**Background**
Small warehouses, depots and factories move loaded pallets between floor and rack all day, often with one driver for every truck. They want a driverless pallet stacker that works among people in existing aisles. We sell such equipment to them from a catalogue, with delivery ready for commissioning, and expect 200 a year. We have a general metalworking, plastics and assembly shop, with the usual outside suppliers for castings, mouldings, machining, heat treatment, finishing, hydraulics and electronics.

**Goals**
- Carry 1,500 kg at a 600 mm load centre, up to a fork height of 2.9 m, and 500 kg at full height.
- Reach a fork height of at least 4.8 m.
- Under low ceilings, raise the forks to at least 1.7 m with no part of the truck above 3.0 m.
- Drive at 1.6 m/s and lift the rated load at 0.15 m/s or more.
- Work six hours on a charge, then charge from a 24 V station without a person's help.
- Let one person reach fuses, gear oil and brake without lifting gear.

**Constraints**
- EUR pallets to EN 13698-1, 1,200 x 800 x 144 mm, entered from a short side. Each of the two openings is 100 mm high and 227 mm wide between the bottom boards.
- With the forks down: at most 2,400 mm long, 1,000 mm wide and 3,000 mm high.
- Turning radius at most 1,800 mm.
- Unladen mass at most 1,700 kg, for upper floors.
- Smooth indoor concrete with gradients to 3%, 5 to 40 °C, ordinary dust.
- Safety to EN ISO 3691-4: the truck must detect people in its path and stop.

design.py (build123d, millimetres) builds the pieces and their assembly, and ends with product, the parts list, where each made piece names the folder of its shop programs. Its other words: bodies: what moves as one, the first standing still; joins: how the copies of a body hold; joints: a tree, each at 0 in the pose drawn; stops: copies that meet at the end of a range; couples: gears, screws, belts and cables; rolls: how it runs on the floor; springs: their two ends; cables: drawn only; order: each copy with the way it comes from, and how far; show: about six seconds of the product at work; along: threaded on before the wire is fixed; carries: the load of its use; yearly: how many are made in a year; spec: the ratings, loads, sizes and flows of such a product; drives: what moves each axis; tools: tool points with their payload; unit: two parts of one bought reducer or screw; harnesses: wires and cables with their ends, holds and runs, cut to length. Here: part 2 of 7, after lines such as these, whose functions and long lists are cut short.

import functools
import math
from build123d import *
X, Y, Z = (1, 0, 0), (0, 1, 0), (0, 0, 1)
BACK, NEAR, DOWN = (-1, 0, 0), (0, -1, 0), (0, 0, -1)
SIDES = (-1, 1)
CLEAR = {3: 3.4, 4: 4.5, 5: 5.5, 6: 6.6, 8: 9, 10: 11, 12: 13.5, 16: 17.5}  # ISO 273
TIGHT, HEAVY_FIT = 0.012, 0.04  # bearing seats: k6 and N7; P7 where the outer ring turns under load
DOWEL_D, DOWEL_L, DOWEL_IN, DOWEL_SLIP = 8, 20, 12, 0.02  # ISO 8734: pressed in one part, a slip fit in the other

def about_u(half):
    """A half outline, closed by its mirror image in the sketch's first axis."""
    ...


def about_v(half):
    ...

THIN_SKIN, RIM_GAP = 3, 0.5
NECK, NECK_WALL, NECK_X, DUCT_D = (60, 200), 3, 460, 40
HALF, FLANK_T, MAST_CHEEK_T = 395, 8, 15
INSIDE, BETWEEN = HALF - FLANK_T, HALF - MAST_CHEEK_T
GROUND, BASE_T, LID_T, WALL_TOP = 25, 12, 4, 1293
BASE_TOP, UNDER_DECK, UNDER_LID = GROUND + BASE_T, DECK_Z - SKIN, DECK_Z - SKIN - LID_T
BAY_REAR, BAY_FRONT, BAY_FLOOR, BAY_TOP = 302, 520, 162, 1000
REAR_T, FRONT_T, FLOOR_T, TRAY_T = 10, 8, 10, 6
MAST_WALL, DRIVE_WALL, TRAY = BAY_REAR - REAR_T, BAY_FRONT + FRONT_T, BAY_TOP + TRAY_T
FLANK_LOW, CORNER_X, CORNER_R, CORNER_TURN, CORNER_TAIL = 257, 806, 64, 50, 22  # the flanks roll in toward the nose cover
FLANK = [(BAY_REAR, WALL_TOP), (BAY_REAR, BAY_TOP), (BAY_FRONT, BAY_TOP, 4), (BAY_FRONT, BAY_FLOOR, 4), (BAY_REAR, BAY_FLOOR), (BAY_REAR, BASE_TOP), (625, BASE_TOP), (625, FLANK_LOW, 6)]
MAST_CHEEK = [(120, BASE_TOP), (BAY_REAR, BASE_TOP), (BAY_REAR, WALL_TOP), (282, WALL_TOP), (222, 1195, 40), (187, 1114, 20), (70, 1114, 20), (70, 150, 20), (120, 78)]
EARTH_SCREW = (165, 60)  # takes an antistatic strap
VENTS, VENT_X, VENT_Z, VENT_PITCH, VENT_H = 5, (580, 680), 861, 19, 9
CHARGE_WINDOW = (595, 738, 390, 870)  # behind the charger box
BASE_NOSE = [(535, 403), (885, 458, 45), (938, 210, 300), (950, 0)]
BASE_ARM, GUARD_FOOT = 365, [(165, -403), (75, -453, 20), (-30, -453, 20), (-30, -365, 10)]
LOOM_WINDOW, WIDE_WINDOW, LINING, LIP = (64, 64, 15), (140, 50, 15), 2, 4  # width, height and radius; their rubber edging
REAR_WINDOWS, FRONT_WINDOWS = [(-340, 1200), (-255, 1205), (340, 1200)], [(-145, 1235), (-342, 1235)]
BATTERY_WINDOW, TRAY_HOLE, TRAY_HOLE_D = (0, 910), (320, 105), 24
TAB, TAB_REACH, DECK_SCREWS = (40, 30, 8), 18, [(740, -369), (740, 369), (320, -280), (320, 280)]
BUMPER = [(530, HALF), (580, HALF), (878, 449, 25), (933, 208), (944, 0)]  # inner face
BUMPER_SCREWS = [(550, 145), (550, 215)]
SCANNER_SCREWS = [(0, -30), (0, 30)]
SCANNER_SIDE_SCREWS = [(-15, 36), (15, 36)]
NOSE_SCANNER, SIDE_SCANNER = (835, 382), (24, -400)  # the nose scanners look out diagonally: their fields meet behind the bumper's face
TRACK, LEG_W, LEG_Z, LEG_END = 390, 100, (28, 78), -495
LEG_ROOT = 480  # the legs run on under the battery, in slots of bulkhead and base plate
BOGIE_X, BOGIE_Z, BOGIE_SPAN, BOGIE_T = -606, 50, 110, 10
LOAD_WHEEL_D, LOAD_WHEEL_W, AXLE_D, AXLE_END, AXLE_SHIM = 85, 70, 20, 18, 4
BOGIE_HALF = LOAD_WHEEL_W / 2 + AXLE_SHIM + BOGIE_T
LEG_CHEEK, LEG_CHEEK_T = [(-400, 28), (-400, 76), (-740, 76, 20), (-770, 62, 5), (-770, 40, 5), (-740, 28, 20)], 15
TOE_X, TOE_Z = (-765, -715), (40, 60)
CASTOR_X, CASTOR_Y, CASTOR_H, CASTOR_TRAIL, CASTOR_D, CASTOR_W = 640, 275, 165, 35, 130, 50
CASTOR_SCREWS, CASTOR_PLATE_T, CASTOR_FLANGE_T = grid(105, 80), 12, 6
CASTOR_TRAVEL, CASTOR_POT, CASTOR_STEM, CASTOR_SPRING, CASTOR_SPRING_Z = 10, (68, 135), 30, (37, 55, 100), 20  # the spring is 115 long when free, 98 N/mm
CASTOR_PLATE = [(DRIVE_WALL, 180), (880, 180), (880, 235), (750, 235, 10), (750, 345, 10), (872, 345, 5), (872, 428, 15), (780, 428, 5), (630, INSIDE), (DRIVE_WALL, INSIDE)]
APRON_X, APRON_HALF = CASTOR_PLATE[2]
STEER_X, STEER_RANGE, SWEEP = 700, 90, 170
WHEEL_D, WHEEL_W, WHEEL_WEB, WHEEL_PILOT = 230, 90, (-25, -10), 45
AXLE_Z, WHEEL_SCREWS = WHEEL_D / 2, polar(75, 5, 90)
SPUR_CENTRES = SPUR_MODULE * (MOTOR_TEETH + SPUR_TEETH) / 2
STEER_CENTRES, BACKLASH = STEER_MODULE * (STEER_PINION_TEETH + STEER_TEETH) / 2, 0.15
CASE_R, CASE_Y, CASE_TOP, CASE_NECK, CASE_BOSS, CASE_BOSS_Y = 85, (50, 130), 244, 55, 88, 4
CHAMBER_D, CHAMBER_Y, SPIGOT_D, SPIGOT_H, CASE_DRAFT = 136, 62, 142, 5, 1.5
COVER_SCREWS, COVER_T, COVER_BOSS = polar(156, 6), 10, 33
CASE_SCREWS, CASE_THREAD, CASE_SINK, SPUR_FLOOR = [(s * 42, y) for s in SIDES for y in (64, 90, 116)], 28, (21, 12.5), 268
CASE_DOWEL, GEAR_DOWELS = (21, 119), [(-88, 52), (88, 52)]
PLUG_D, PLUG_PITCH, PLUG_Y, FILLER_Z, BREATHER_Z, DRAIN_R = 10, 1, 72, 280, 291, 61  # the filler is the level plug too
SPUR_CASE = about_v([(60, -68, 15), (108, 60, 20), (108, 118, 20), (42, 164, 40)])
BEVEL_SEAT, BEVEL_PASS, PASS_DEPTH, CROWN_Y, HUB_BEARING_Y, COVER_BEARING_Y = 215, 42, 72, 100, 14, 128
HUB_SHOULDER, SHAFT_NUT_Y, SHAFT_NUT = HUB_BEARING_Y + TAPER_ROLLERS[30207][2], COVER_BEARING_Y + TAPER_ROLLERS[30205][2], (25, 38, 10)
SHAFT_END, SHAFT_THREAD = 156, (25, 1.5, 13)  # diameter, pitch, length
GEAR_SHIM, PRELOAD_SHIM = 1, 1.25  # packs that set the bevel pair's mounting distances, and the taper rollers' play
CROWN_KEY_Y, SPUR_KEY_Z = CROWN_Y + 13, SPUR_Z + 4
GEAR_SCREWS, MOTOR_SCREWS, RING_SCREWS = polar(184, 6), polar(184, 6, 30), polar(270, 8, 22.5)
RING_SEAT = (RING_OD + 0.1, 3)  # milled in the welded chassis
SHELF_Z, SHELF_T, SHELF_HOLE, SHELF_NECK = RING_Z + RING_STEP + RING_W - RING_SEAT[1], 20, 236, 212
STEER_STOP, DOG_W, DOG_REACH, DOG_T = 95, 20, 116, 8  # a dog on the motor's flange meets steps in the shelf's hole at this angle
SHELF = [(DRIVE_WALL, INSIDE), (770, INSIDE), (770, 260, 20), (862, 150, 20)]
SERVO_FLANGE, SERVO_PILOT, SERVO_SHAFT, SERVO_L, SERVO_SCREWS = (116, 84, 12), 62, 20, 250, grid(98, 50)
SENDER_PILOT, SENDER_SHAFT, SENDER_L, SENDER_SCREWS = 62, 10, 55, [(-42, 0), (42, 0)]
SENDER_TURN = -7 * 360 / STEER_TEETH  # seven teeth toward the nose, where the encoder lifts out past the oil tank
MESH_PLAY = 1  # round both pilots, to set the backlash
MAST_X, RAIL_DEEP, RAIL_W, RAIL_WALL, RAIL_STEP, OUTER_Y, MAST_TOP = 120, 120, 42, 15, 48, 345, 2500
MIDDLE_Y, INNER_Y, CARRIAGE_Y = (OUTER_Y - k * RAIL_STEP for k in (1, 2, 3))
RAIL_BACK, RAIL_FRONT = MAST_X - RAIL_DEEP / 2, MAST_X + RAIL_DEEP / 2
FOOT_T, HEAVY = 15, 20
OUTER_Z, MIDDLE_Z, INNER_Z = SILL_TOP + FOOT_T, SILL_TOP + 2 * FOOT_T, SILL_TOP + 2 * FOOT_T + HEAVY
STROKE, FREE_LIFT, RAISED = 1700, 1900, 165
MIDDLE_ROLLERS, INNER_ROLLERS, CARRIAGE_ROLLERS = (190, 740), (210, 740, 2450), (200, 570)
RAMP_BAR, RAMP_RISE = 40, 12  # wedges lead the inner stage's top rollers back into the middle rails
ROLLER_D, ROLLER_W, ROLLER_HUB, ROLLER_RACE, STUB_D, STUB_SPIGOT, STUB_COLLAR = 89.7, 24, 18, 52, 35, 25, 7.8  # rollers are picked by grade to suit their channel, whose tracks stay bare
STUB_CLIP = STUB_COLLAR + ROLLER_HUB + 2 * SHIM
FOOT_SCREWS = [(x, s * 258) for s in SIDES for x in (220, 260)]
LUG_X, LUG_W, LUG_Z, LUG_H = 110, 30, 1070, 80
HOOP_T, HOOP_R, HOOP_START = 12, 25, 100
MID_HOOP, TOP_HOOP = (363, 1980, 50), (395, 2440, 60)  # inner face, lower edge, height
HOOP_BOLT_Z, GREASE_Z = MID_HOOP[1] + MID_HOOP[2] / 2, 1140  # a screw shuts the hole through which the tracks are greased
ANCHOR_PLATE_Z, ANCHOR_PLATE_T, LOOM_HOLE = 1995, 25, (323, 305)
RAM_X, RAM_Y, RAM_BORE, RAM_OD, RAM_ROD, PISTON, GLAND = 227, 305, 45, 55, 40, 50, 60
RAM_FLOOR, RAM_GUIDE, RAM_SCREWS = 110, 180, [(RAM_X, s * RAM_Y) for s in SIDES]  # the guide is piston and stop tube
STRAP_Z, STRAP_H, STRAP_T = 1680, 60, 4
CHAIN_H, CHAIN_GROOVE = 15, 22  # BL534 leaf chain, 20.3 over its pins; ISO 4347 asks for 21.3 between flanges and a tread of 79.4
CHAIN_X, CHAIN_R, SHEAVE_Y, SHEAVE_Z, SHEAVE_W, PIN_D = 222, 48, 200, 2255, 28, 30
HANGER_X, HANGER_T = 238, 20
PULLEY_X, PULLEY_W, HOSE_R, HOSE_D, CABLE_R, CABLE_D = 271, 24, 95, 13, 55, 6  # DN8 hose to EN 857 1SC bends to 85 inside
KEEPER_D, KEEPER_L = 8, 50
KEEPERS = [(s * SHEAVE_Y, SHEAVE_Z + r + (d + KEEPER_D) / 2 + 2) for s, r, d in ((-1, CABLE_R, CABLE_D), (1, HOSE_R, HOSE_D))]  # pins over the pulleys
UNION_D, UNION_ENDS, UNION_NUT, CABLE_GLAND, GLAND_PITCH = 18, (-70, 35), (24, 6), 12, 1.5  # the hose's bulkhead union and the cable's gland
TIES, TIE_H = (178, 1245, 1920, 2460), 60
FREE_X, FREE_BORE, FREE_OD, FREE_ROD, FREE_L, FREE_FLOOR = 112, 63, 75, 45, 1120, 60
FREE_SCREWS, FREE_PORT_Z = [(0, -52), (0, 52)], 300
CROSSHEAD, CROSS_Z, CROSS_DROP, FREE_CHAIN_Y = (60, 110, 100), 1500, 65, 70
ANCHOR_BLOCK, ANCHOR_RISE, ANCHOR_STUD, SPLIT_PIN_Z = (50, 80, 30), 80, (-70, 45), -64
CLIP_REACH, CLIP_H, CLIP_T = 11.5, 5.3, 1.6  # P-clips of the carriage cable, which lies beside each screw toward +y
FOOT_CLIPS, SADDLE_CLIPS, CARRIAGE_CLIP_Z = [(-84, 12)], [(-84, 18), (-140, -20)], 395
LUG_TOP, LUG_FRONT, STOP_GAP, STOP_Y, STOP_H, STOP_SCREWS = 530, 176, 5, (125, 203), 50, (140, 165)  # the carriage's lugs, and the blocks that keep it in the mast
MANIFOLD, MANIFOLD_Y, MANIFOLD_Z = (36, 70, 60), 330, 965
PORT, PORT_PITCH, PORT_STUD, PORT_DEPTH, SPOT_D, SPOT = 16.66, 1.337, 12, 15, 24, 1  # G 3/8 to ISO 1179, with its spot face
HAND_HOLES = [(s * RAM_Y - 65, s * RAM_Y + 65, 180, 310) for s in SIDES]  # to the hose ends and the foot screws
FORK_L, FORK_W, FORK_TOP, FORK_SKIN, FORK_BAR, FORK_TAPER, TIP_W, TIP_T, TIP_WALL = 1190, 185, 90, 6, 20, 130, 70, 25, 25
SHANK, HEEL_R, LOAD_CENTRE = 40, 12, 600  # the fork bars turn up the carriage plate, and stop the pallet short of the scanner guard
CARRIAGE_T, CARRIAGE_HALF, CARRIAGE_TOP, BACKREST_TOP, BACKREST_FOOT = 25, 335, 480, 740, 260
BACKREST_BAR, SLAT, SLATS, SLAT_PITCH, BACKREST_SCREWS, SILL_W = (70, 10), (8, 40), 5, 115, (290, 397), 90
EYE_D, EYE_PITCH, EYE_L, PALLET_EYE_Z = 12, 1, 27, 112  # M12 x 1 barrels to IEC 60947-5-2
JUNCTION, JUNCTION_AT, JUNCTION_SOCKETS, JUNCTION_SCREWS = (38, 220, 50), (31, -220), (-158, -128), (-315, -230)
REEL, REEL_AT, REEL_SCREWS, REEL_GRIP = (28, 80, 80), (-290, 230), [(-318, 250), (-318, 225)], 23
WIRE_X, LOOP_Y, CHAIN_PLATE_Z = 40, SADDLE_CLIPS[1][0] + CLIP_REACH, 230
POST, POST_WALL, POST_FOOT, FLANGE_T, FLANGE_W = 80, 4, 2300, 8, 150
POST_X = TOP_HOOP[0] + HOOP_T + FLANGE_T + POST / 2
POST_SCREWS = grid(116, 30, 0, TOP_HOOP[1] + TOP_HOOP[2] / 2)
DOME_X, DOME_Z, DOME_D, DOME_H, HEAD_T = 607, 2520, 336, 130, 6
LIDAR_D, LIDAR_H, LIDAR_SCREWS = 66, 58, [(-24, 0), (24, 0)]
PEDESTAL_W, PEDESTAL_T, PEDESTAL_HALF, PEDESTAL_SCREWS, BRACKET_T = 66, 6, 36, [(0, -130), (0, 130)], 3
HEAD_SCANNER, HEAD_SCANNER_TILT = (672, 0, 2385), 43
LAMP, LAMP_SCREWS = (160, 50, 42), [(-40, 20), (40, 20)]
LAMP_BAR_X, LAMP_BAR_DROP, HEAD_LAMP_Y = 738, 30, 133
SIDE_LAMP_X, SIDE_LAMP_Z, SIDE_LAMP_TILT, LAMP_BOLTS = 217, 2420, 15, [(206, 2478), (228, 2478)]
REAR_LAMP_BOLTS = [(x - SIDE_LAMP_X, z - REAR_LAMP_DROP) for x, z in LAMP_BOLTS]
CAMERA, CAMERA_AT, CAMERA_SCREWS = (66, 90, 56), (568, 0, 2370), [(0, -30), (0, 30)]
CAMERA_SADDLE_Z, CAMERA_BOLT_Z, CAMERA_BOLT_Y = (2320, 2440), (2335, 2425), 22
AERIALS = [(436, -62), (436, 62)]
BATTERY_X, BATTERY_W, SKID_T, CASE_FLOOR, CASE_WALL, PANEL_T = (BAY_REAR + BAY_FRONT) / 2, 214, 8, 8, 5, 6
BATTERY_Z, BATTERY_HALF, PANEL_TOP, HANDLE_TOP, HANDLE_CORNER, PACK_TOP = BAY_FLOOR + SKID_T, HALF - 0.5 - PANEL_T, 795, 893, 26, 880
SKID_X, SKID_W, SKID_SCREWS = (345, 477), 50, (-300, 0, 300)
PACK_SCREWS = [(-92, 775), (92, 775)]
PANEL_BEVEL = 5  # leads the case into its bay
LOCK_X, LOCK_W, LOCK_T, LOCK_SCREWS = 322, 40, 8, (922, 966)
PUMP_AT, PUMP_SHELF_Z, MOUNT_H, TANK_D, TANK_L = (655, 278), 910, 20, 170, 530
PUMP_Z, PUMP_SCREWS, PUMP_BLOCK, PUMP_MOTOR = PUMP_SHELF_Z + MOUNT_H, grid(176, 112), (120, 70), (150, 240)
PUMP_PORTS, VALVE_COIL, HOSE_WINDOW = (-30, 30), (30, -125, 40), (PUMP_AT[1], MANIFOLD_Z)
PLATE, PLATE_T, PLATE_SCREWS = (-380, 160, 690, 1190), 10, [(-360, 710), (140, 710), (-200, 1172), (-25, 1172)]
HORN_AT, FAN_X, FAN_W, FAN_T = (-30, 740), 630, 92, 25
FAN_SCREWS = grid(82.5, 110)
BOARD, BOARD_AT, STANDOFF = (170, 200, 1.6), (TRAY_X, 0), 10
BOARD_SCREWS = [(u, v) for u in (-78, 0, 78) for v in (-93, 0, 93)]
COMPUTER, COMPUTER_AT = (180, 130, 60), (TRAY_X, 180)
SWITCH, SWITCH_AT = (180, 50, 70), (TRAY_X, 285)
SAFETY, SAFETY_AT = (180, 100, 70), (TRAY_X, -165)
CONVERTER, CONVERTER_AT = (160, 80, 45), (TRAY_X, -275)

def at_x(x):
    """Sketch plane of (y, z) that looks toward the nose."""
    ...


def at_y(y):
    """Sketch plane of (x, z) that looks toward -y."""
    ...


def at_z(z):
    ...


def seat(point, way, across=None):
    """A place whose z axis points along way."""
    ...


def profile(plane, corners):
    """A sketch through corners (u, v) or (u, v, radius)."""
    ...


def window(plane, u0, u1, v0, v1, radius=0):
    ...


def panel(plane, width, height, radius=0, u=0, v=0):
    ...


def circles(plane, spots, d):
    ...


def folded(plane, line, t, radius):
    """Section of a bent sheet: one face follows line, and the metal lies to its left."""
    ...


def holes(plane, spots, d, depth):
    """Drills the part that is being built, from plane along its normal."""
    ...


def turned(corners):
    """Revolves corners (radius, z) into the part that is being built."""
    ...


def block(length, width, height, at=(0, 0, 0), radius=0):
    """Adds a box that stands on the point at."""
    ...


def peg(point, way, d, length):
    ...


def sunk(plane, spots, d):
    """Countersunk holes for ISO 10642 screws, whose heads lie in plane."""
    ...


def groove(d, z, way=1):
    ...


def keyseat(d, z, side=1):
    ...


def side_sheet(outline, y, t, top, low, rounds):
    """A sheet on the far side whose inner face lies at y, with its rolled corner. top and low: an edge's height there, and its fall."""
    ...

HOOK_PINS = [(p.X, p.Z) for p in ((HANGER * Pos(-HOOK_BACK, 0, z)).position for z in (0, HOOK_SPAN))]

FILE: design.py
# ---------------------------------------------------------------- chassis


def make_base_plate():
    near = [(x, -y, *r) for x, y, *r in BASE_NOSE[-2::-1]]
    rear = [(MAST_WALL, -BASE_ARM, 8), (MAST_WALL, BASE_ARM, 8), (MAST_CHEEK[0][0], BASE_ARM, 5), (MAST_CHEEK[0][0], BASE_NOSE[0][1], 5)]
    with BuildPart() as base:
        extrude(profile(Plane.XY, BASE_NOSE + near + GUARD_FOOT + rear), amount=BASE_T)
        for s in SIDES:
            extrude(window(Plane.XY, MAST_WALL, LEG_ROOT, (s * TRACK - LEG_W) / 2, (s * TRACK + LEG_W) / 2), amount=BASE_T, mode=Mode.SUBTRACT)
        holes(Plane.XY, [(STEER_X, 0)], 2 * SWEEP, BASE_T)
        extrude(panel(Plane.XY, 216, 2 * CASTOR_Y + 216, 100, CASTOR_X), amount=BASE_T, mode=Mode.SUBTRACT)
    return base.part


def make_flank(side):
    with BuildPart() as flank:
        face = at_y(HALF)
        add(side_sheet(FLANK, INSIDE, FLANK_T, (WALL_TOP, 0), (FLANK_LOW, 0), (20, 4)))
        holes(face, BUMPER_SCREWS + HOOK_PINS, 8, FLANK_T)
        if side < 0:
            for k in range(VENTS):
                z = VENT_Z + (k - VENTS // 2) * VENT_PITCH
                extrude(window(face, *VENT_X, z - VENT_H / 2, z + VENT_H / 2, 4), amount=FLANK_T, mode=Mode.SUBTRACT)
            holes(face, [(FAN_X + u, VENT_Z + v) for u, v in FAN_SCREWS], 4, FLANK_T)
            mirror(about=Plane.XZ, mode=Mode.REPLACE)
        else:
            extrude(window(face, *CHARGE_WINDOW, 15), amount=FLANK_T, mode=Mode.SUBTRACT)
    return flank.part


def make_mast_cheek():
    with BuildPart() as cheek:
        extrude(profile(Plane.XZ, MAST_CHEEK), amount=MAST_CHEEK_T / 2, both=True)
        holes(at_y(MAST_CHEEK_T / 2), [EARTH_SCREW], 8, MAST_CHEEK_T)
    return cheek.part


MANIFOLD_SCREWS = [(s * MANIFOLD_Y + u, MANIFOLD_Z) for s in SIDES for u in (-26, 26)]


def make_rear_bulkhead():
    with BuildPart() as wall:
        extrude(window(Plane.YZ, -BETWEEN, BETWEEN, BASE_TOP, WALL_TOP), amount=REAR_T)
        for s in SIDES:
            extrude(window(Plane.YZ, (s * TRACK - LEG_W) / 2, (s * TRACK + LEG_W) / 2, *LEG_Z), amount=REAR_T, mode=Mode.SUBTRACT)
        for spot in REAR_WINDOWS:
            extrude(panel(Plane.YZ, *LOOM_WINDOW, *spot), amount=REAR_T, mode=Mode.SUBTRACT)
        for opening in HAND_HOLES:
            extrude(window(Plane.YZ, *opening, 12), amount=REAR_T, mode=Mode.SUBTRACT)
        holes(Plane.YZ, [(s * (OUTER_Y + LUG_W / 2), LUG_Z) for s in SIDES], CLEAR[16], REAR_T)
        holes(Plane.YZ, [(s * MANIFOLD_Y, MANIFOLD_Z) for s in SIDES], 32, REAR_T)
        holes(Plane.YZ, MANIFOLD_SCREWS, CLEAR[6], REAR_T)
    return wall.part


BOOM_SCREWS = [(-10, 1235), (10, 1235)]


def make_front_bulkhead():
    with BuildPart() as wall:
        extrude(window(Plane.YZ, -INSIDE, INSIDE, BASE_TOP, UNDER_DECK), amount=FRONT_T)
        for size, spots in ((LOOM_WINDOW, FRONT_WINDOWS), (WIDE_WINDOW, (BATTERY_WINDOW, HOSE_WINDOW))):
            for spot in spots:
                extrude(panel(Plane.YZ, *size, *spot), amount=FRONT_T, mode=Mode.SUBTRACT)
        holes(Plane.YZ, PLATE_SCREWS, 8, FRONT_T)
        holes(Plane.YZ, BOOM_SCREWS, 6, FRONT_T)
    return wall.part


def make_battery_floor():
    with BuildPart() as floor:
        extrude(window(Plane.XY, BAY_REAR, BAY_FRONT, -INSIDE, INSIDE), amount=FLOOR_T)
        holes(Plane.XY, [(x, y) for x in SKID_X for y in SKID_SCREWS], 6, FLOOR_T)
    return floor.part


def make_leg_gusset():
    """Carries a leg's moment across the battery bay.."""
    with BuildPart() as gusset:
        extrude(window(Plane.XZ, BAY_REAR, BAY_FRONT, BASE_TOP, BAY_FLOOR - FLOOR_T), amount=LEG_CHEEK_T / 2, both=True)
    return gusset.part


def feet(size, u=0, v=0):
    """The two screw holes in the flanges of a bought case."""
    return [(u + s * (size[0] / 2 - 7), v + s * (size[1] / 2 - 10)) for s in SIDES]


TRAY_UNITS = [(COMPUTER, COMPUTER_AT), (SWITCH, SWITCH_AT), (SAFETY, SAFETY_AT), (CONVERTER, CONVERTER_AT)]
TRAY_SCREWS = [p for size, at in TRAY_UNITS for p in feet(size, *at)]
BOARD_POSTS = [(BOARD_AT[0] + u, BOARD_AT[1] + v) for u, v in BOARD_SCREWS]


def make_electronics_tray():
    with BuildPart() as tray:
        extrude(window(Plane.XY, BAY_REAR, BAY_FRONT, -INSIDE, INSIDE), amount=TRAY_T)
        holes(Plane.XY, TRAY_SCREWS, 5, TRAY_T)
        holes(Plane.XY, BOARD_POSTS, 3, TRAY_T)
        holes(Plane.XY, [TRAY_HOLE], TRAY_HOLE_D, TRAY_T)
    return tray.part


SENDER_SEAT = Rot(0, 0, SENDER_TURN) * Pos(0, STEER_CENTRES)


def make_drive_shelf(faced=True):
    step = [tuple((Rot(0, 0, STEER_STOP) * Pos(r, DOG_W / 2)).position)[:2] for r in (90, 130)]
    with BuildPart() as shelf:
        extrude(profile(Plane.XY, [(x - STEER_X, *rest) for x, *rest in about_u(SHELF)]), amount=SHELF_T)
        holes(Plane.XY, [(0, 0)], SHELF_HOLE, SHELF_T)
        extrude(profile(Plane.XY, about_u([*step, (-130, 130)])), amount=SHELF_T)
        holes(Plane.XY, [(0, 0)], SHELF_NECK, SHELF_T)
        if faced:
            holes(Plane.XY, [(0, 0)], *RING_SEAT)
        holes(Plane.XY, RING_SCREWS, CLEAR[10], SHELF_T)
        holes(Plane.XY, [(0, -STEER_CENTRES)], SERVO_PILOT + MESH_PLAY, SHELF_T)
        holes(Plane.XY, [(u, v - STEER_CENTRES) for u, v in SERVO_SCREWS], 8, SHELF_T)
        holes(Plane(SENDER_SEAT), [(0, 0)], SENDER_PILOT + MESH_PLAY, SHELF_T)
        holes(Plane(SENDER_SEAT), SENDER_SCREWS, 5, SHELF_T)
    return shelf.part


def make_castor_plate():
    with BuildPart() as plate:
        under = at_z(-CASTOR_PLATE_T / 2)
        extrude(profile(under, CASTOR_PLATE), amount=CASTOR_PLATE_T)
        holes(under, [(CASTOR_X + u, CASTOR_Y + v) for u, v in CASTOR_SCREWS], 10, CASTOR_PLATE_T)
        holes(under, [(CASTOR_X, CASTOR_Y)], CASTOR_POT[0] + 2, CASTOR_PLATE_T)
        holes(Plane((*NOSE_SCANNER, -CASTOR_PLATE_T / 2), x_dir=(1, 1, 0), z_dir=Z), SCANNER_SCREWS, CLEAR[5], CASTOR_PLATE_T)
    return plate.part


def make_apron():
    with BuildPart() as apron:
        extrude(window(Plane.YZ, -APRON_HALF, APRON_HALF, BASE_TOP, CASTOR_H + CASTOR_PLATE_T), amount=FLANK_T)
    return apron.part


def make_bumper_stay():
    """Backs the bumper's middle against a knock.."""
    (x, _), (tip, _) = BUMPER[3:]
    with BuildPart() as stay:
        extrude(profile(Plane.XY, about_u([(APRON_X + FLANK_T, APRON_HALF - 30), (x - 1, APRON_HALF - 30, 5), (tip - 1, 0)])), amount=FLANK_T)
    return stay.part


def make_pump_shelf():
    x, y = PUMP_AT
    with BuildPart() as shelf:
        extrude(profile(Plane.XY, [(DRIVE_WALL - x, -105), (105, -105, 15), (105, INSIDE - y), (DRIVE_WALL - x, INSIDE - y)]), amount=-FLANK_T)
        holes(Plane.XY, [(0, 0)], TANK_D + 8, -FLANK_T)
        holes(Plane.XY, PUMP_SCREWS, 8, -FLANK_T)
    return shelf.part


def make_deck_tab():
    with BuildPart() as tab:
        extrude(profile(Plane.XY, about_v([(TAB[0] / 2, TAB_REACH), (TAB[0] / 2, TAB_REACH - TAB[1], 8)])), amount=-TAB[2])
        holes(Plane.XY, [(0, 0)], 6, -TAB[2])
    return tab.part


def make_mast_sill():
    with BuildPart() as sill:
        outline = [(MAST_WALL, BETWEEN), (MAST_CHEEK[0][0], BETWEEN), (RAIL_BACK, OUTER_Y - 5)]
        extrude(profile(Plane.XY, about_u(outline)), amount=HEAVY)
        holes(Plane.XY, FOOT_SCREWS, 16, HEAVY)
        holes(Plane.XY, RAM_SCREWS, 26, HEAVY)
    return sill.part


def make_leg():
    with BuildPart() as leg:
        extrude(window(at_x(LEG_END), -LEG_W / 2, LEG_W / 2, *LEG_Z), amount=LEG_ROOT - LEG_END)
    return leg.part


def make_leg_cheek():
    with BuildPart() as cheek:
        extrude(profile(Plane.XZ, LEG_CHEEK), amount=LEG_CHEEK_T / 2, both=True)
        holes(at_y(LEG_CHEEK_T / 2), [(BOGIE_X, BOGIE_Z)], AXLE_D, LEG_CHEEK_T)
    return cheek.part


def make_toe():
    with BuildPart() as toe:
        extrude(window(Plane.XZ, *TOE_X, *TOE_Z), amount=LEG_W / 2, both=True)
    return toe.part


LOAD_AXLES = [(s * BOGIE_SPAN / 2, LOAD_WHEEL_D / 2 - BOGIE_Z) for s in SIDES]


def make_bogie_plate():
    with BuildPart() as plate:
        extrude(profile(Plane.XZ, about_v([(BOGIE_SPAN / 2 + 22, -28, 18), (BOGIE_SPAN / 2 + 22, 13, 18), (15, 23, 20)])), amount=BOGIE_T / 2, both=True)
        holes(at_y(BOGIE_T / 2), [(0, 0)], AXLE_D, BOGIE_T)
        holes(at_y(BOGIE_T / 2), LOAD_AXLES, AXLE_END, BOGIE_T)
    return plate.part


def make_load_axle():
    r, end, shoulder = (AXLE_D + TIGHT) / 2, (AXLE_END + 0.05) / 2, BOGIE_HALF - BOGIE_T  # the ends are pressed into the bogie plates
    with BuildPart() as axle:
        turned(about_u([(0, BOGIE_HALF), (end - 0.6, BOGIE_HALF), (end, BOGIE_HALF - 1), (end, shoulder), (r - 0.3, shoulder), (r, shoulder - 1)]))
    return axle.part


LEG_HALF = LEG_W / 2 + LEG_CHEEK_T


def make_bogie_pin():
    r = AXLE_D / 2 - 0.03
    with BuildPart() as pin:
        end = [(min(u, r), v) for u, v in groove(AXLE_D, LEG_HALF)] + [(r, LEG_HALF + 3), (r - 1, LEG_HALF + 4), (0, LEG_HALF + 4)]
        turned(about_u(end))
    return pin.part


# ---------------------------------------------------------------- battery case


def make_battery_skid():
    with BuildPart() as skid:
        block(SKID_W, 2 * INSIDE, SKID_T, radius=5)
        sunk(at_z(SKID_T), [(0, y) for y in SKID_SCREWS], 6)
    return skid.part


def make_battery_bottom():
    with BuildPart() as bottom:
        block(BATTERY_W - 2 * CASE_WALL, 2 * BATTERY_HALF, CASE_FLOOR)
    return bottom.part


def make_battery_wall():
    with BuildPart() as wall:
        extrude(window(Plane.YZ, -BATTERY_HALF, BATTERY_HALF, BATTERY_Z, HANDLE_TOP - HANDLE_CORNER - 4), amount=CASE_WALL / 2, both=True)
    return wall.part


def make_battery_panel(bevelled=True):
    half, frame, corner = BATTERY_W / 2, 10, HANDLE_CORNER
    with BuildPart() as end:
        extrude(profile(Plane.XY, about_v([(half, BATTERY_Z, 3), (half, HANDLE_TOP - corner, 8), (half - corner, HANDLE_TOP, 8)])), amount=PANEL_T)
        grip = [(half - frame, PANEL_TOP, 3), (half - frame, HANDLE_TOP - corner - 4, 4), (half - corner - 4, HANDLE_TOP - frame, 4)]
        extrude(profile(Plane.XY, about_v(grip)), amount=PANEL_T, mode=Mode.SUBTRACT)
        holes(Plane.XY, PACK_SCREWS, CLEAR[6], PANEL_T)
        for s in SIDES if bevelled else ():
            extrude(profile(Plane.XZ, [(s * half, PANEL_T - PANEL_BEVEL), (s * half, PANEL_T), (s * (half - PANEL_BEVEL), PANEL_T)]), amount=-HANDLE_TOP, mode=Mode.SUBTRACT)
    return end.part


def make_lock_lug():
    with BuildPart() as lug:
        extrude(window(Plane.XZ, BAY_REAR, BAY_REAR + LOCK_W, HANDLE_TOP + 8, BAY_TOP), amount=FLANK_T / 2, both=True)
        holes(at_y(FLANK_T / 2), [(LOCK_X, z) for z in LOCK_SCREWS], 8, FLANK_T)
    return lug.part


def make_lock_plate():
    with BuildPart() as plate:
        extrude(window(Plane.XZ, BAY_REAR, BAY_REAR + LOCK_W, HANDLE_TOP - 48, BAY_TOP - 15, 5), amount=LOCK_T / 2, both=True)
        holes(at_y(LOCK_T / 2), [(LOCK_X, z) for z in LOCK_SCREWS], CLEAR[8], LOCK_T)
    return plate.part


# ---------------------------------------------------------------- mast


def rail(foot):
    """Adds a channel from foot to the mast's top: the back of its web on y = 0, open toward +y."""
    half = RAIL_DEEP / 2
    section = about_v([(half, 0), (half, RAIL_W), (half - RAIL_WALL, RAIL_W), (half - RAIL_WALL, RAIL_WALL)])
    extrude(profile(at_z(foot), section), amount=MAST_TOP - foot)


STRAP_SCREWS = (STRAP_Z - 15, STRAP_Z + 15)


def make_outer_rail():
    with BuildPart() as channel:
        rail(OUTER_Z)
        holes(at_y(RAIL_WALL), [(0, z) for z in (*STRAP_SCREWS, GREASE_Z)], 8, RAIL_WALL)
        holes(at_y(RAIL_WALL), [(0, HOOP_BOLT_Z)], 12, RAIL_WALL)
        holes(at_x(-RAIL_DEEP / 2), [(y + OUTER_Y, z) for y, z in REEL_SCREWS], 5, RAIL_WALL)
    return channel.part


def make_moving_rail(foot, rollers):
    with BuildPart() as channel:
        rail(foot)
        holes(at_y(RAIL_WALL), [(0, z) for z in rollers], STUB_SPIGOT, RAIL_WALL)
    return channel.part


def make_roller_ramp():
    """Stands on the flange that the load bends the inner stage toward."""
    with BuildPart() as ramp:
        extrude(profile(Plane.XZ, [(0, 0), (RAIL_WALL, 0), (RAIL_WALL - RAMP_RISE, RAMP_BAR), (0, RAMP_BAR)]), amount=RAMP_BAR / 2, both=True)
    return ramp.part


def make_roller_stub():
    spigot, r, end = STUB_SPIGOT / 2 - 0.1, STUB_D / 2, STUB_CLIP + 4
    with BuildPart() as stub:
        turned([(0, -12), (spigot - 1, -12), (spigot, -11), (spigot, 0), (22, 0), (22, STUB_COLLAR), (r, STUB_COLLAR), *groove(STUB_D, STUB_CLIP), (r, end - 0.5), (r - 0.5, end), (0, end)])
    return stub.part


def make_outer_foot():
    with BuildPart() as foot:
        outline = [(RAIL_BACK, OUTER_Y + 8, 5), (MAST_WALL - 8, OUTER_Y + 8, 10), (MAST_WALL - 8, 205, 10), (RAIL_FRONT, 205, 10)]
        extrude(profile(Plane.XY, about_u(outline)), amount=FOOT_T)
        holes(Plane.XY, FOOT_SCREWS, CLEAR[16], FOOT_T)
        holes(Plane.XY, RAM_SCREWS, CLEAR[12], FOOT_T)
    return foot.part


def make_middle_foot():
    with BuildPart() as foot:
        block(RAIL_DEEP, 2 * MIDDLE_Y, FOOT_T)
    return foot.part


def make_inner_foot():
    with BuildPart() as foot:
        extrude(window(Plane.XY, RAIL_BACK, RAIL_FRONT + HEAVY, -INNER_Y, INNER_Y), amount=HEAVY)
        holes(Plane.XY, [(FREE_X + u, v) for u, v in FREE_SCREWS], 10, HEAVY)
    return foot.part


def make_mast_lug():
    with BuildPart() as lug:
        extrude(panel(at_x(LUG_X), LUG_W, LUG_H), amount=MAST_WALL - LUG_X)
        holes(at_x(MAST_WALL), [(0, 0)], 16, -34)
    return lug.part


def hoop(front, low, height):
    extrude(folded(at_z(low), about_u([(HOOP_START, OUTER_Y), (front, OUTER_Y)]), HOOP_T, HOOP_R), amount=height)


def make_middle_hoop():
    with BuildPart() as tie:
        hoop(*MID_HOOP)
        holes(at_y(OUTER_Y + HOOP_T), [(MAST_X, HOOP_BOLT_Z)], CLEAR[12], 2 * (OUTER_Y + HOOP_T))
    return tie.part


def make_top_hoop():
    with BuildPart() as tie:
        hoop(*TOP_HOOP)
        holes(at_x(TOP_HOOP[0]), POST_SCREWS, 10, HOOP_T)
        holes(at_x(TOP_HOOP[0]), REAR_LAMP_BOLTS, 8, HOOP_T)
        holes(at_y(OUTER_Y + HOOP_T), LAMP_BOLTS, 8, 2 * (OUTER_Y + HOOP_T))
    return tie.part


def make_anchor_plate():
    """Holds the fixed ends of a mast chain and of the hose or cable. The lift cylinder can lean in its hole, to lift out past the raised middle head."""
    front, inner = MID_HOOP[0], SHEAVE_Y + 15
    outline = [(RAIL_FRONT, OUTER_Y - RAIL_W), (RAIL_FRONT, OUTER_Y), (front, OUTER_Y, HOOP_R + 2), (front, inner), (205, inner, 5), (205, 255, 10), (186, 275, 10)]
    with BuildPart() as plate:
        under = at_z(-ANCHOR_PLATE_T / 2)
        extrude(profile(under, outline), amount=ANCHOR_PLATE_T)
        holes(under, [(RAM_X, RAM_Y)], RAM_OD + 2, ANCHOR_PLATE_T)
        holes(under, [(CHAIN_X, SHEAVE_Y + CHAIN_R)], CLEAR[16], ANCHOR_PLATE_T)
        holes(under, [(PULLEY_X, SHEAVE_Y + HOSE_R)], UNION_D + 0.5, ANCHOR_PLATE_T)
        holes(under, [(PULLEY_X, SHEAVE_Y + CABLE_R)], CABLE_GLAND, ANCHOR_PLATE_T)
        holes(under, [LOOM_HOLE], DUCT_D, ANCHOR_PLATE_T)
    return plate.part


def make_cylinder_strap():
    x = RAM_X + RAM_OD / 2
    with BuildPart() as strap:
        extrude(folded(Plane.XY, [(MAST_X - 20, OUTER_Y), (x, OUTER_Y), (x, RAM_Y - 12)], STRAP_T, 8), amount=STRAP_H / 2, both=True)
        holes(at_y(OUTER_Y), [(MAST_X, z - STRAP_Z) for z in STRAP_SCREWS], CLEAR[8], -STRAP_T)
    return strap.part


def make_middle_head():
    outline = [(335, 230, 20), (270, 335, 15), (188, 335, 5), (188, MIDDLE_Y + 5), (RAIL_FRONT, MIDDLE_Y), (RAIL_FRONT, MIDDLE_Y - RAIL_W), (206, MIDDLE_Y - RAIL_W, 4), (225, 150, 20)]
    with BuildPart() as head:
        extrude(profile(Plane.XY, about_u(outline)), amount=-HEAVY)
        holes(Plane.XY, RAM_SCREWS, CLEAR[12], -HEAVY)
    return head.part


def make_sheave_hanger():
    top = MAST_TOP - HEAVY
    outline = [(280, top), (SHEAVE_Y + 40, top - 90, 30), (SHEAVE_Y + 40, SHEAVE_Z - 40, 30), (SHEAVE_Y - 40, SHEAVE_Z - 40, 30), (SHEAVE_Y - 40, top - 55, 30)]
    with BuildPart() as hanger:
        extrude(profile(Plane.YZ, about_v(outline)), amount=HANGER_T)
        holes(Plane.YZ, [(s * SHEAVE_Y, SHEAVE_Z) for s in SIDES], PIN_D + 0.3, HANGER_T)
        holes(Plane.YZ, KEEPERS, KEEPER_D, HANGER_T)
    return hanger.part


def make_sheave_pin():
    """Carries a chain sheave and, beyond the hanger, a pulley; z = 0 is the chain's plane."""
    r, collar, clip = PIN_D / 2, HANGER_X - CHAIN_X, PULLEY_X + PULLEY_W / 2 + 0.3 - CHAIN_X
    with BuildPart() as pin:
        turned([(0, -15), (r - 1, -15), (r, -14), *groove(PIN_D, -10, -1), (r, 10), (19, 10), (19, collar), (r, collar), *groove(PIN_D, clip), (r, clip + 4), (r - 1, clip + 5), (0, clip + 5)])
    return pin.part


SHEAVE_SEAT = (62 - HEAVY_FIT, 1 - SHEAVE_W / 2, 10)  # diameter, mouth, shoulder


def make_chain_sheave(stock=0):
    tread, rim, half, flank = CHAIN_R - CHAIN_H / 2, CHAIN_R + 3, SHEAVE_W / 2, CHAIN_GROOVE / 2
    d, mouth, shoulder = SHEAVE_SEAT
    with BuildPart() as sheave:
        turned([(31.6, -half), (rim, -half), (rim, -flank), (tread, -flank), (tread, flank), (rim, flank), (rim, half), (25, half), (25, shoulder), ((d - stock) / 2, shoulder), ((d - stock) / 2, mouth + stock)])
    return sheave.part


def make_pulley(pitch, d):
    floor, rim, half, bore = pitch - d / 2 - 1, pitch + d / 2, PULLEY_W / 2, PIN_D / 2 + 0.08
    with BuildPart() as pulley:
        turned(about_u([(floor, d / 2 + 1.5), (rim, d / 2 + 1.5), (rim, half - 1), (rim - 1, half), (bore + 0.6, half), (bore, half - 0.6)]))
    return pulley.part


def make_inner_tie(screws=(), d=0, clips=()):
    with BuildPart() as tie:
        extrude(panel(Plane.YZ, 2 * INNER_Y, TIE_H), amount=HEAVY)
        if screws:
            holes(Plane.YZ, screws, d, HEAVY)
        if clips:
            holes(Plane.YZ, clips, 5, HEAVY)
    return tie.part


BLOCK_BOLTS = [(s * (SHEAVE_Y - CHAIN_R) + u, 0) for s in SIDES for u in (-25, 25)]
U_BOLT_LEGS = [(s * (FREE_OD / 2 + 4), -20) for s in SIDES]
STOP_BLOCK_Z = LUG_TOP + FREE_LIFT + STOP_GAP + STOP_H / 2
STOP_BOLTS = [(s * y, STOP_BLOCK_Z - TIES[3]) for s in SIDES for y in STOP_SCREWS]


def make_carriage_stop():
    with BuildPart() as stop:
        extrude(window(at_x(RAIL_FRONT), *STOP_Y, -STOP_H / 2, STOP_H / 2), amount=-HEAVY)
        holes(at_x(RAIL_FRONT), [(y, 0) for y in STOP_SCREWS], CLEAR[12], -HEAVY)
    return stop.part


def make_anchor_block():
    with BuildPart() as anchor:
        extrude(panel(Plane.YZ, *ANCHOR_BLOCK[1:]), amount=ANCHOR_BLOCK[0])
        holes(Plane.YZ, [(-25, 0), (25, 0)], 12, 28)
        holes(at_z(-ANCHOR_BLOCK[2] / 2), [(CHAIN_X - RAIL_FRONT - HEAVY, 0)], CLEAR[16], ANCHOR_BLOCK[2])
        holes(at_x(ANCHOR_BLOCK[0]), [(0, 0)], 5, -13)
    return anchor.part


def make_cylinder_saddle():
    """Cradles the free-lift cylinder and holds the fixed ends of its chains."""
    with BuildPart() as saddle:
        extrude(profile(Plane.XY, about_u([(RAIL_FRONT - FREE_X, 95), (20, 95, 10)])), amount=HEAVY)
        holes(Plane.XY, [(0, 0)], FREE_OD + 0.2, HEAVY)
        holes(Plane.XY, [(CHAIN_R, s * FREE_CHAIN_Y) for s in SIDES], CLEAR[16], HEAVY)
    return saddle.part


def make_crosshead():
    with BuildPart() as head:
        block(*CROSSHEAD, at=(0, 0, -CROSS_DROP))
        holes(at_y(CROSSHEAD[1] / 2), [(0, 0)], PIN_D + 0.05, CROSSHEAD[1])
        holes(at_z(-CROSS_DROP), [(0, 0)], 24, 38)
    return head.part


CROSS_CLIP = FREE_CHAIN_Y + 10


def make_crosshead_pin():
    r = PIN_D / 2
    with BuildPart() as pin:
        turned(about_u([*groove(PIN_D, CROSS_CLIP), (r, CROSS_CLIP + 4), (r - 1, CROSS_CLIP + 5), (0, CROSS_CLIP + 5)]))
    return pin.part


PORTS = [at_x(MANIFOLD[0] / 2), Plane((0, 0, -MANIFOLD[2] / 2), x_dir=X, z_dir=DOWN), at_z(MANIFOLD[2] / 2)]


def make_manifold():
    """Oil comes in through the bulkhead and leaves downward and upward.."""
    with BuildPart() as manifold:
        Box(*MANIFOLD)
        holes(PORTS[2], [(0, 0)], 9, -MANIFOLD[2])
        holes(PORTS[0], [(-26, 0), (26, 0)], 6, -18)
        for face in PORTS:
            holes(face, [(0, 0)], SPOT_D, -SPOT)
            holes(face, [(0, 0)], PORT, -SPOT - PORT_DEPTH)
    return manifold.part


# ---------------------------------------------------------------- carriage

FORK_UNDER = FORK_TOP - FORK_SKIN
CARRIAGE_CLIP = (JUNCTION_SOCKETS[0] - CLIP_REACH, CARRIAGE_CLIP_Z)

def make_carriage_plate():
    inner, outer = TRACK / 2 - FORK_W / 2 + FORK_BAR, TRACK / 2 + FORK_W / 2 - FORK_BAR
    outline = [(inner, GROUND), (inner, FORK_UNDER, 3), (outer, FORK_UNDER, 3), (outer, GROUND), (CARRIAGE_HALF, GROUND, 10), (CARRIAGE_HALF, CARRIAGE_TOP)]
    with BuildPart() as plate:
        extrude(profile(Plane.YZ, about_v(outline)), amount=CARRIAGE_T)
        extrude(window(Plane.YZ, -80, 80, 310, 420, 20), amount=CARRIAGE_T, mode=Mode.SUBTRACT)
        holes(Plane.YZ, [(0, PALLET_EYE_Z)], EYE_D, CARRIAGE_T)
        holes(Plane.YZ, [CARRIAGE_CLIP], 5, CARRIAGE_T)
        for s in SIDES:
            holes(at_y(s * CARRIAGE_HALF), [(CARRIAGE_T / 2, z) for z in BACKREST_SCREWS], 10, s * 24)
    return plate.part


def make_carriage_cheek():
    front, neck, top = MAST_X + 42, MAST_X + 35, CARRIAGE_ROLLERS[1] + 45
    lug = [(front, LUG_TOP - 80, 10), (LUG_FRONT, LUG_TOP - 60, 10), (LUG_FRONT, LUG_TOP), (neck, LUG_TOP, 4)]
    outline = [(CARRIAGE_T, 110), (RAIL_BACK - 15, INNER_Z, 10), (front, INNER_Z, 5), *lug, (neck, top, 25), (MAST_X - 40, top, 25), (RAIL_BACK - 4, CARRIAGE_TOP - 5, 5), (CARRIAGE_T, CARRIAGE_TOP - 5)]
    with BuildPart() as cheek:
        extrude(profile(Plane.XZ, outline), amount=HEAVY / 2, both=True)
        holes(at_y(HEAVY / 2), [(MAST_X, z) for z in CARRIAGE_ROLLERS], STUB_SPIGOT, HEAVY)
    return cheek.part


def make_chain_plate():
    with BuildPart() as plate:
        extrude(profile(Plane.XY, about_u([(CARRIAGE_T, 105), (90, 90, 10), (90, 50, 10), (55, 42, 10)])), amount=HEAVY)
        holes(Plane.XY, [(FREE_X - CHAIN_R, s * FREE_CHAIN_Y) for s in SIDES], CLEAR[16], HEAVY)
    return plate.part


FORK_TIP = [(FORK_TAPER - FORK_L, FORK_W / 2), (-FORK_L, TIP_W / 2, 20)]


def make_fork_top():
    with BuildPart() as top:
        extrude(profile(Plane.XY, about_u([(0, FORK_W / 2 - FORK_BAR), (FORK_TAPER - FORK_L, FORK_W / 2 - FORK_BAR), *FORK_TIP])), amount=FORK_SKIN)
        extrude(panel(Plane.XY, BOGIE_SPAN + 70, LOAD_WHEEL_W + 16, 12, BOGIE_X), amount=FORK_SKIN, mode=Mode.SUBTRACT)
    return top.part


def make_fork_bar():
    """Blade and shank in one piece, so that no weld crosses the heel."""
    end, top = FORK_TAPER - FORK_L, CARRIAGE_TOP - 10
    outline = [(0, GROUND), (0, top), (-SHANK, top, 20), (-SHANK, FORK_TOP, HEEL_R), (end, FORK_TOP), (end, FORK_UNDER - TIP_T), (end + 220, GROUND, 200)]
    with BuildPart() as bar:
        extrude(profile(Plane.XZ, outline), amount=FORK_BAR / 2, both=True)
    return bar.part


def make_fork_nose():
    end = FORK_TAPER - FORK_L
    with BuildPart() as nose:
        extrude(profile(Plane.XY, about_u([(TIP_WALL - FORK_L, 20, 10), (end, FORK_W / 2 - FORK_BAR), *FORK_TIP])), amount=TIP_T / 2, both=True)
        holes(at_x(-FORK_L), [(0, 0)], EYE_D, TIP_WALL)
    return nose.part


CONDUIT_X, CONDUIT_D = (-1020, -10), 8
CONDUIT_AT = (TRACK / 2 - FORK_W / 2 + FORK_BAR + CONDUIT_D / 2, FORK_UNDER - CONDUIT_D / 2)


def make_fork_conduit():
    with BuildPart() as tube:
        peg((CONDUIT_X[0], 0, 0), X, CONDUIT_D, CONDUIT_X[1] - CONDUIT_X[0])
        holes(at_x(CONDUIT_X[0]), [(0, 0)], CONDUIT_D - 2, FORK_L)
    return tube.part


def make_backrest_side():
    with BuildPart() as bar:
        extrude(window(Plane.XZ, -SHANK, BACKREST_BAR[0] - SHANK, BACKREST_FOOT, BACKREST_TOP), amount=BACKREST_BAR[1] / 2, both=True)
        holes(at_y(BACKREST_BAR[1] / 2), [(CARRIAGE_T / 2, z) for z in BACKREST_SCREWS], CLEAR[10], BACKREST_BAR[1])
    return bar.part


def make_backrest_bar(lower=False):
    with BuildPart() as bar:
        extrude(window(Plane.XY, -SHANK, (SILL_W if lower else BACKREST_BAR[0]) - SHANK, -CARRIAGE_HALF, CARRIAGE_HALF), amount=BACKREST_BAR[1])
        if lower:
            holes(Plane.XY, [(JUNCTION_AT[0] + 3, y) for y in JUNCTION_SOCKETS], 21, BACKREST_BAR[1])
            holes(Plane.XY, [(JUNCTION_AT[0] + 3, y) for y in JUNCTION_SCREWS], 5, BACKREST_BAR[1])
            holes(Plane.XY, [(WIRE_X, REEL_AT[0])], 6, BACKREST_BAR[1])
    return bar.part


def make_backrest_slat():
    with BuildPart() as slat:
        block(*SLAT, BACKREST_TOP - CARRIAGE_TOP - 2 * BACKREST_BAR[1])
    return slat.part


# ---------------------------------------------------------------- head

HEAD_UNDER = DOME_Z - HEAD_T
HEAD_SCANNER_AT = Pos(HEAD_SCANNER) * Rot(0, HEAD_SCANNER_TILT, 0)
LAMP_BAR_AT = Pos(LAMP_BAR_X, 0, HEAD_UNDER) * Rot(0, LAMP_BAR_DROP, 0) * Rot(0, 0, -90)  # y runs down the bent leg
SIDE_LAMP_AT = Pos(0, 0, SIDE_LAMP_Z) * Rot(SIDE_LAMP_TILT - 90, 0, 0)
LAMP_DOWN = 16
POST_FACES = [(Plane(Vector(way) * POST / 2, x_dir=Vector(Z).cross(Vector(way)), z_dir=way), [(u, z) for u in row for z in CAMERA_BOLT_Z])
              for way, row in ((NEAR, [0]), (X, [-CAMERA_BOLT_Y, CAMERA_BOLT_Y]), (Y, [0]))]  # with the screws of the camera's saddle


def make_post_flange():
    with BuildPart() as flange:
        extrude(window(Plane.YZ, -FLANGE_W / 2, FLANGE_W / 2, POST_FOOT, MAST_TOP, 8), amount=FLANGE_T)
        holes(Plane.YZ, POST_SCREWS, CLEAR[10], FLANGE_T)
    return flange.part


def make_head_post():
    with BuildPart() as post:
        block(POST, POST, HEAD_UNDER - POST_FOOT, radius=2 * POST_WALL)
        extrude(panel(Plane.XY, POST - 2 * POST_WALL, POST - 2 * POST_WALL, POST_WALL), amount=HEAD_UNDER - POST_FOOT, mode=Mode.SUBTRACT)
        for face, spots in POST_FACES:
            holes(face, [(u, z - POST_FOOT) for u, z in spots], 6, -POST_WALL)
    return post.part


def make_head_plate():
    with BuildPart() as plate:
        extrude(circles(Plane.XY, [(0, 0)], DOME_D), amount=HEAD_T)
        extrude(window(Plane.XY, POST_X - POST / 2 - FLANGE_T - DOME_X, 0, -FLANGE_W / 2, FLANGE_W / 2, 10), amount=HEAD_T)
        holes(Plane.XY, PEDESTAL_SCREWS, CLEAR[6], HEAD_T)
        holes(Plane.XY, [(x - DOME_X, y) for x, y in AERIALS], 10, HEAD_T)
        extrude(window(Plane.XY, -90, 20, -25, 45, 20), amount=HEAD_T, mode=Mode.SUBTRACT)
    return plate.part


def make_lidar_pedestal():
    top = DOME_H - THIN_SKIN - PEDESTAL_T
    with BuildPart() as pedestal:
        extrude(folded(Plane.YZ, about_v([(-145, 0), (-100, 0), (-PEDESTAL_HALF, top)]), PEDESTAL_T, PEDESTAL_T), amount=PEDESTAL_W / 2, both=True)
        holes(Plane.XY, PEDESTAL_SCREWS, 6, PEDESTAL_T)
        holes(at_z(top), LIDAR_SCREWS, CLEAR[4], PEDESTAL_T)
        holes(at_z(top), [(0, 0)], 25, PEDESTAL_T)
    return pedestal.part


def make_scanner_cheek():
    spot = lambda u, v: tuple((HEAD_SCANNER_AT * Pos(u, 0, v)).position)[::2]
    with BuildPart() as cheek:
        outline = [(630, HEAD_UNDER), (*spot(-50, 27), 6), (*spot(32, 27), 6), (*spot(32, 50), 6), (700, HEAD_UNDER - 30, 10), (700, HEAD_UNDER)]
        extrude(profile(Plane.XZ, outline), amount=BRACKET_T / 2, both=True)
        holes(at_y(BRACKET_T / 2), [spot(*p) for p in SCANNER_SIDE_SCREWS], CLEAR[5], BRACKET_T)
    return cheek.part


def make_lamp_bar():
    end = (LAMP_BAR_AT * Pos(0, LAMP_DOWN + 36, 0)).position
    with BuildPart() as bar:
        extrude(folded(Plane.XZ, [(end.X, end.Z), (LAMP_BAR_X, HEAD_UNDER), (LAMP_BAR_X - 36, HEAD_UNDER)], BRACKET_T, 4), amount=HEAD_LAMP_Y + 55, both=True)
        holes(Plane(LAMP_BAR_AT), [(s * HEAD_LAMP_Y + u, LAMP_DOWN + v) for s in SIDES for u, v in LAMP_SCREWS], CLEAR[6], -BRACKET_T)
    return bar.part


def make_lamp_bracket():
    end = (SIDE_LAMP_AT * Pos(0, LAMP_DOWN + 36, 0)).position
    with BuildPart() as bracket:
        extrude(folded(Plane.YZ, [(end.Y, end.Z), (0, SIDE_LAMP_Z), (0, MAST_TOP)], BRACKET_T, 4), amount=LAMP[0] / 2 - 10, both=True)
        holes(Plane(SIDE_LAMP_AT), [(u, LAMP_DOWN + v) for u, v in LAMP_SCREWS], CLEAR[6], -BRACKET_T)
        holes(Plane.XZ, [(x - SIDE_LAMP_X, z) for x, z in LAMP_BOLTS], CLEAR[8], BRACKET_T)
    return bracket.part


def make_camera_saddle():
    low, high = CAMERA_SADDLE_Z
    with BuildPart() as saddle:
        extrude(folded(at_z(low), about_u([(-15, POST / 2), (POST / 2, POST / 2)]), BRACKET_T, 4), amount=high - low)
        for face, spots in POST_FACES:
            holes(face, spots, CLEAR[6], BRACKET_T)
    return saddle.part


def make_camera_arm():
    with BuildPart() as arm:
        extrude(profile(Plane.XY, about_u([(POST_X + POST / 2 + BRACKET_T - CAMERA_AT[0], POST / 2 - 4), (CAMERA[0] / 2, POST / 2, 8)])), amount=LID_T)
        holes(Plane.XY, CAMERA_SCREWS, CLEAR[5], LID_T)
    return arm.part


# ---------------------------------------------------------------- drive unit
# The gears run in oil; cover, spur case, steering gear and motor lie on anaerobic flange sealant.
# The motor's nose centres the steering gear, and two dowels place the spur case on it: that sets the spur pair's centres.


def case_form(stock=0):
    """The gear case as cast, parted at its back face; stock is left on the faces that are machined."""
    slope, face = math.tan(math.radians(CASE_DRAFT)), CASE_Y[1] + stock
    with BuildPart() as form:
        for y in (face, CASE_Y[0]):
            more = (CASE_Y[1] - y) * slope
            with BuildSketch(at_y(y)) as outline:
                Circle(CASE_R + more)
                add(window(Plane.XY, -CASE_NECK - more, CASE_NECK + more, 0, CASE_TOP - AXLE_Z + 2.5 + more))
                fillet([v for v in outline.vertices() if 1 < v.Y < CASE_R], 12 - more)
        loft(ruled=True)
        for d, start, end, mode in ((CASE_BOSS + 3, CASE_Y[0], CASE_BOSS_Y - stock, Mode.ADD), (CHAMBER_D + 2 * stock * slope, face, CHAMBER_Y, Mode.SUBTRACT)):
            with Locations(at_y(start)):
                Cone(d / 2, d / 2 - (start - end) * slope, start - end, align=(Align.CENTER, Align.CENTER, Align.MIN), mode=mode)
        rings = form.edges().filter_by(GeomType.CIRCLE)
        fillet([e for e in rings if e.is_closed and min(abs(e.center().Y - y) for y in (CHAMBER_Y, CASE_Y[0])) < 0.01], 4)
    return form.part


def make_gear_case():
    top = at_z(CASE_TOP - AXLE_Z)
    with BuildPart() as case:
        add(case_form())
        split(bisect_by=top, keep=Keep.BOTTOM)
        holes(at_y(CASE_Y[1]), [(0, 0)], SPIGOT_D, SPIGOT_H + 1)
        holes(at_y(CASE_Y[1]), COVER_SCREWS, 6, 16)
        holes(at_y(CHAMBER_Y), [(0, 0)], 62, CHAMBER_Y)
        holes(at_y(HUB_SHOULDER), [(0, 0)], 72 - TIGHT, 40)  # seat of the 30207 and its seal
        holes(top, [(0, SPUR_CENTRES)], 52 - TIGHT, BEVEL_SEAT - GEAR_SHIM - CASE_TOP)
        holes(top, [(0, SPUR_CENTRES)], BEVEL_PASS, -PASS_DEPTH)
        holes(top, CASE_SCREWS, 10, -CASE_THREAD)
        holes(top, [CASE_DOWEL], DOWEL_D, -DOWEL_IN - 1)
        holes(top, [CASE_DOWEL], DOWEL_D - 0.2, -DOWEL_IN - 3)
    return case.part


def make_case_cover():
    """z runs outward from the case's face."""
    spigot, seat_z = SPIGOT_D / 2 - 0.04, COVER_BEARING_Y - CASE_Y[1]
    with BuildPart() as cover:
        turned([(22, -SPIGOT_H), (spigot - 1, -SPIGOT_H), (spigot, 1 - SPIGOT_H), (spigot, 0), (CASE_R, 0), (CASE_R, COVER_T), (33, COVER_T), (33, COVER_BOSS), (26.6, COVER_BOSS), (26 - TIGHT / 2, COVER_BOSS - 1), (26 - TIGHT / 2, seat_z), (22, seat_z)])
        holes(Plane.XY, COVER_SCREWS, CLEAR[6], COVER_T)
        holes(at_z(-SPIGOT_H), [(0, DRAIN_R)], PLUG_D, SPIGOT_H + COVER_T)
    return cover.part


def make_wheel_shaft():
    """z is the truck's y: pilot, wheel flange, seal land, 30207 seat, crown wheel seat, 30205 seat, thread of the nut."""
    pilot, face, shoulder, relief = WHEEL_PILOT / 2 - 0.03, WHEEL_WEB[1], CROWN_Y - GEAR_SHIM, SHAFT_END - SHAFT_THREAD[2]
    with BuildPart() as shaft:
        turned([(0, face - 12), (pilot - 1, face - 12), (pilot, face - 11), (pilot, face), (49, face), (49, 2), (21, 2), (21, HUB_BEARING_Y - 1), (20.4, HUB_BEARING_Y), (17.5 + TIGHT / 2, HUB_BEARING_Y),
                (17.5 + TIGHT / 2, HUB_BEARING_Y + 18), (17.2, HUB_BEARING_Y + 19), (17.2, shoulder), (14.98, shoulder), (14.98, COVER_BEARING_Y - 1.5), (14.5, COVER_BEARING_Y - 1), (12.5 + TIGHT / 2, COVER_BEARING_Y - 1),
                (12.5 + TIGHT / 2, relief - 4), (11.3, relief - 4), (11.3, relief), (12.5, relief), (12.5, SHAFT_END - 1), (11.5, SHAFT_END), (0, SHAFT_END)])
        holes(at_z(face), WHEEL_SCREWS, 10, 12)
        for s in SIDES:
            extrude(keyseat(30, CROWN_KEY_Y, s), amount=s * 10, mode=Mode.SUBTRACT)
    return shaft.part


BEVEL_PILOT = (52.03, BEVEL_SEAT + 42 + GEAR_SHIM - CASE_TOP)  # the pinion's bearing centres the gear case under the spur case
OIL_PORTS = [seat((s * SPUR_CASE[1][0], PLUG_Y, z - CASE_TOP), (s, 0, 0), Y) for s, z in ((1, FILLER_Z), (-1, BREATHER_Z))]
OIL_DRILLS = [(PLUG_D, 12), (7, 42)]  # diameter and depth
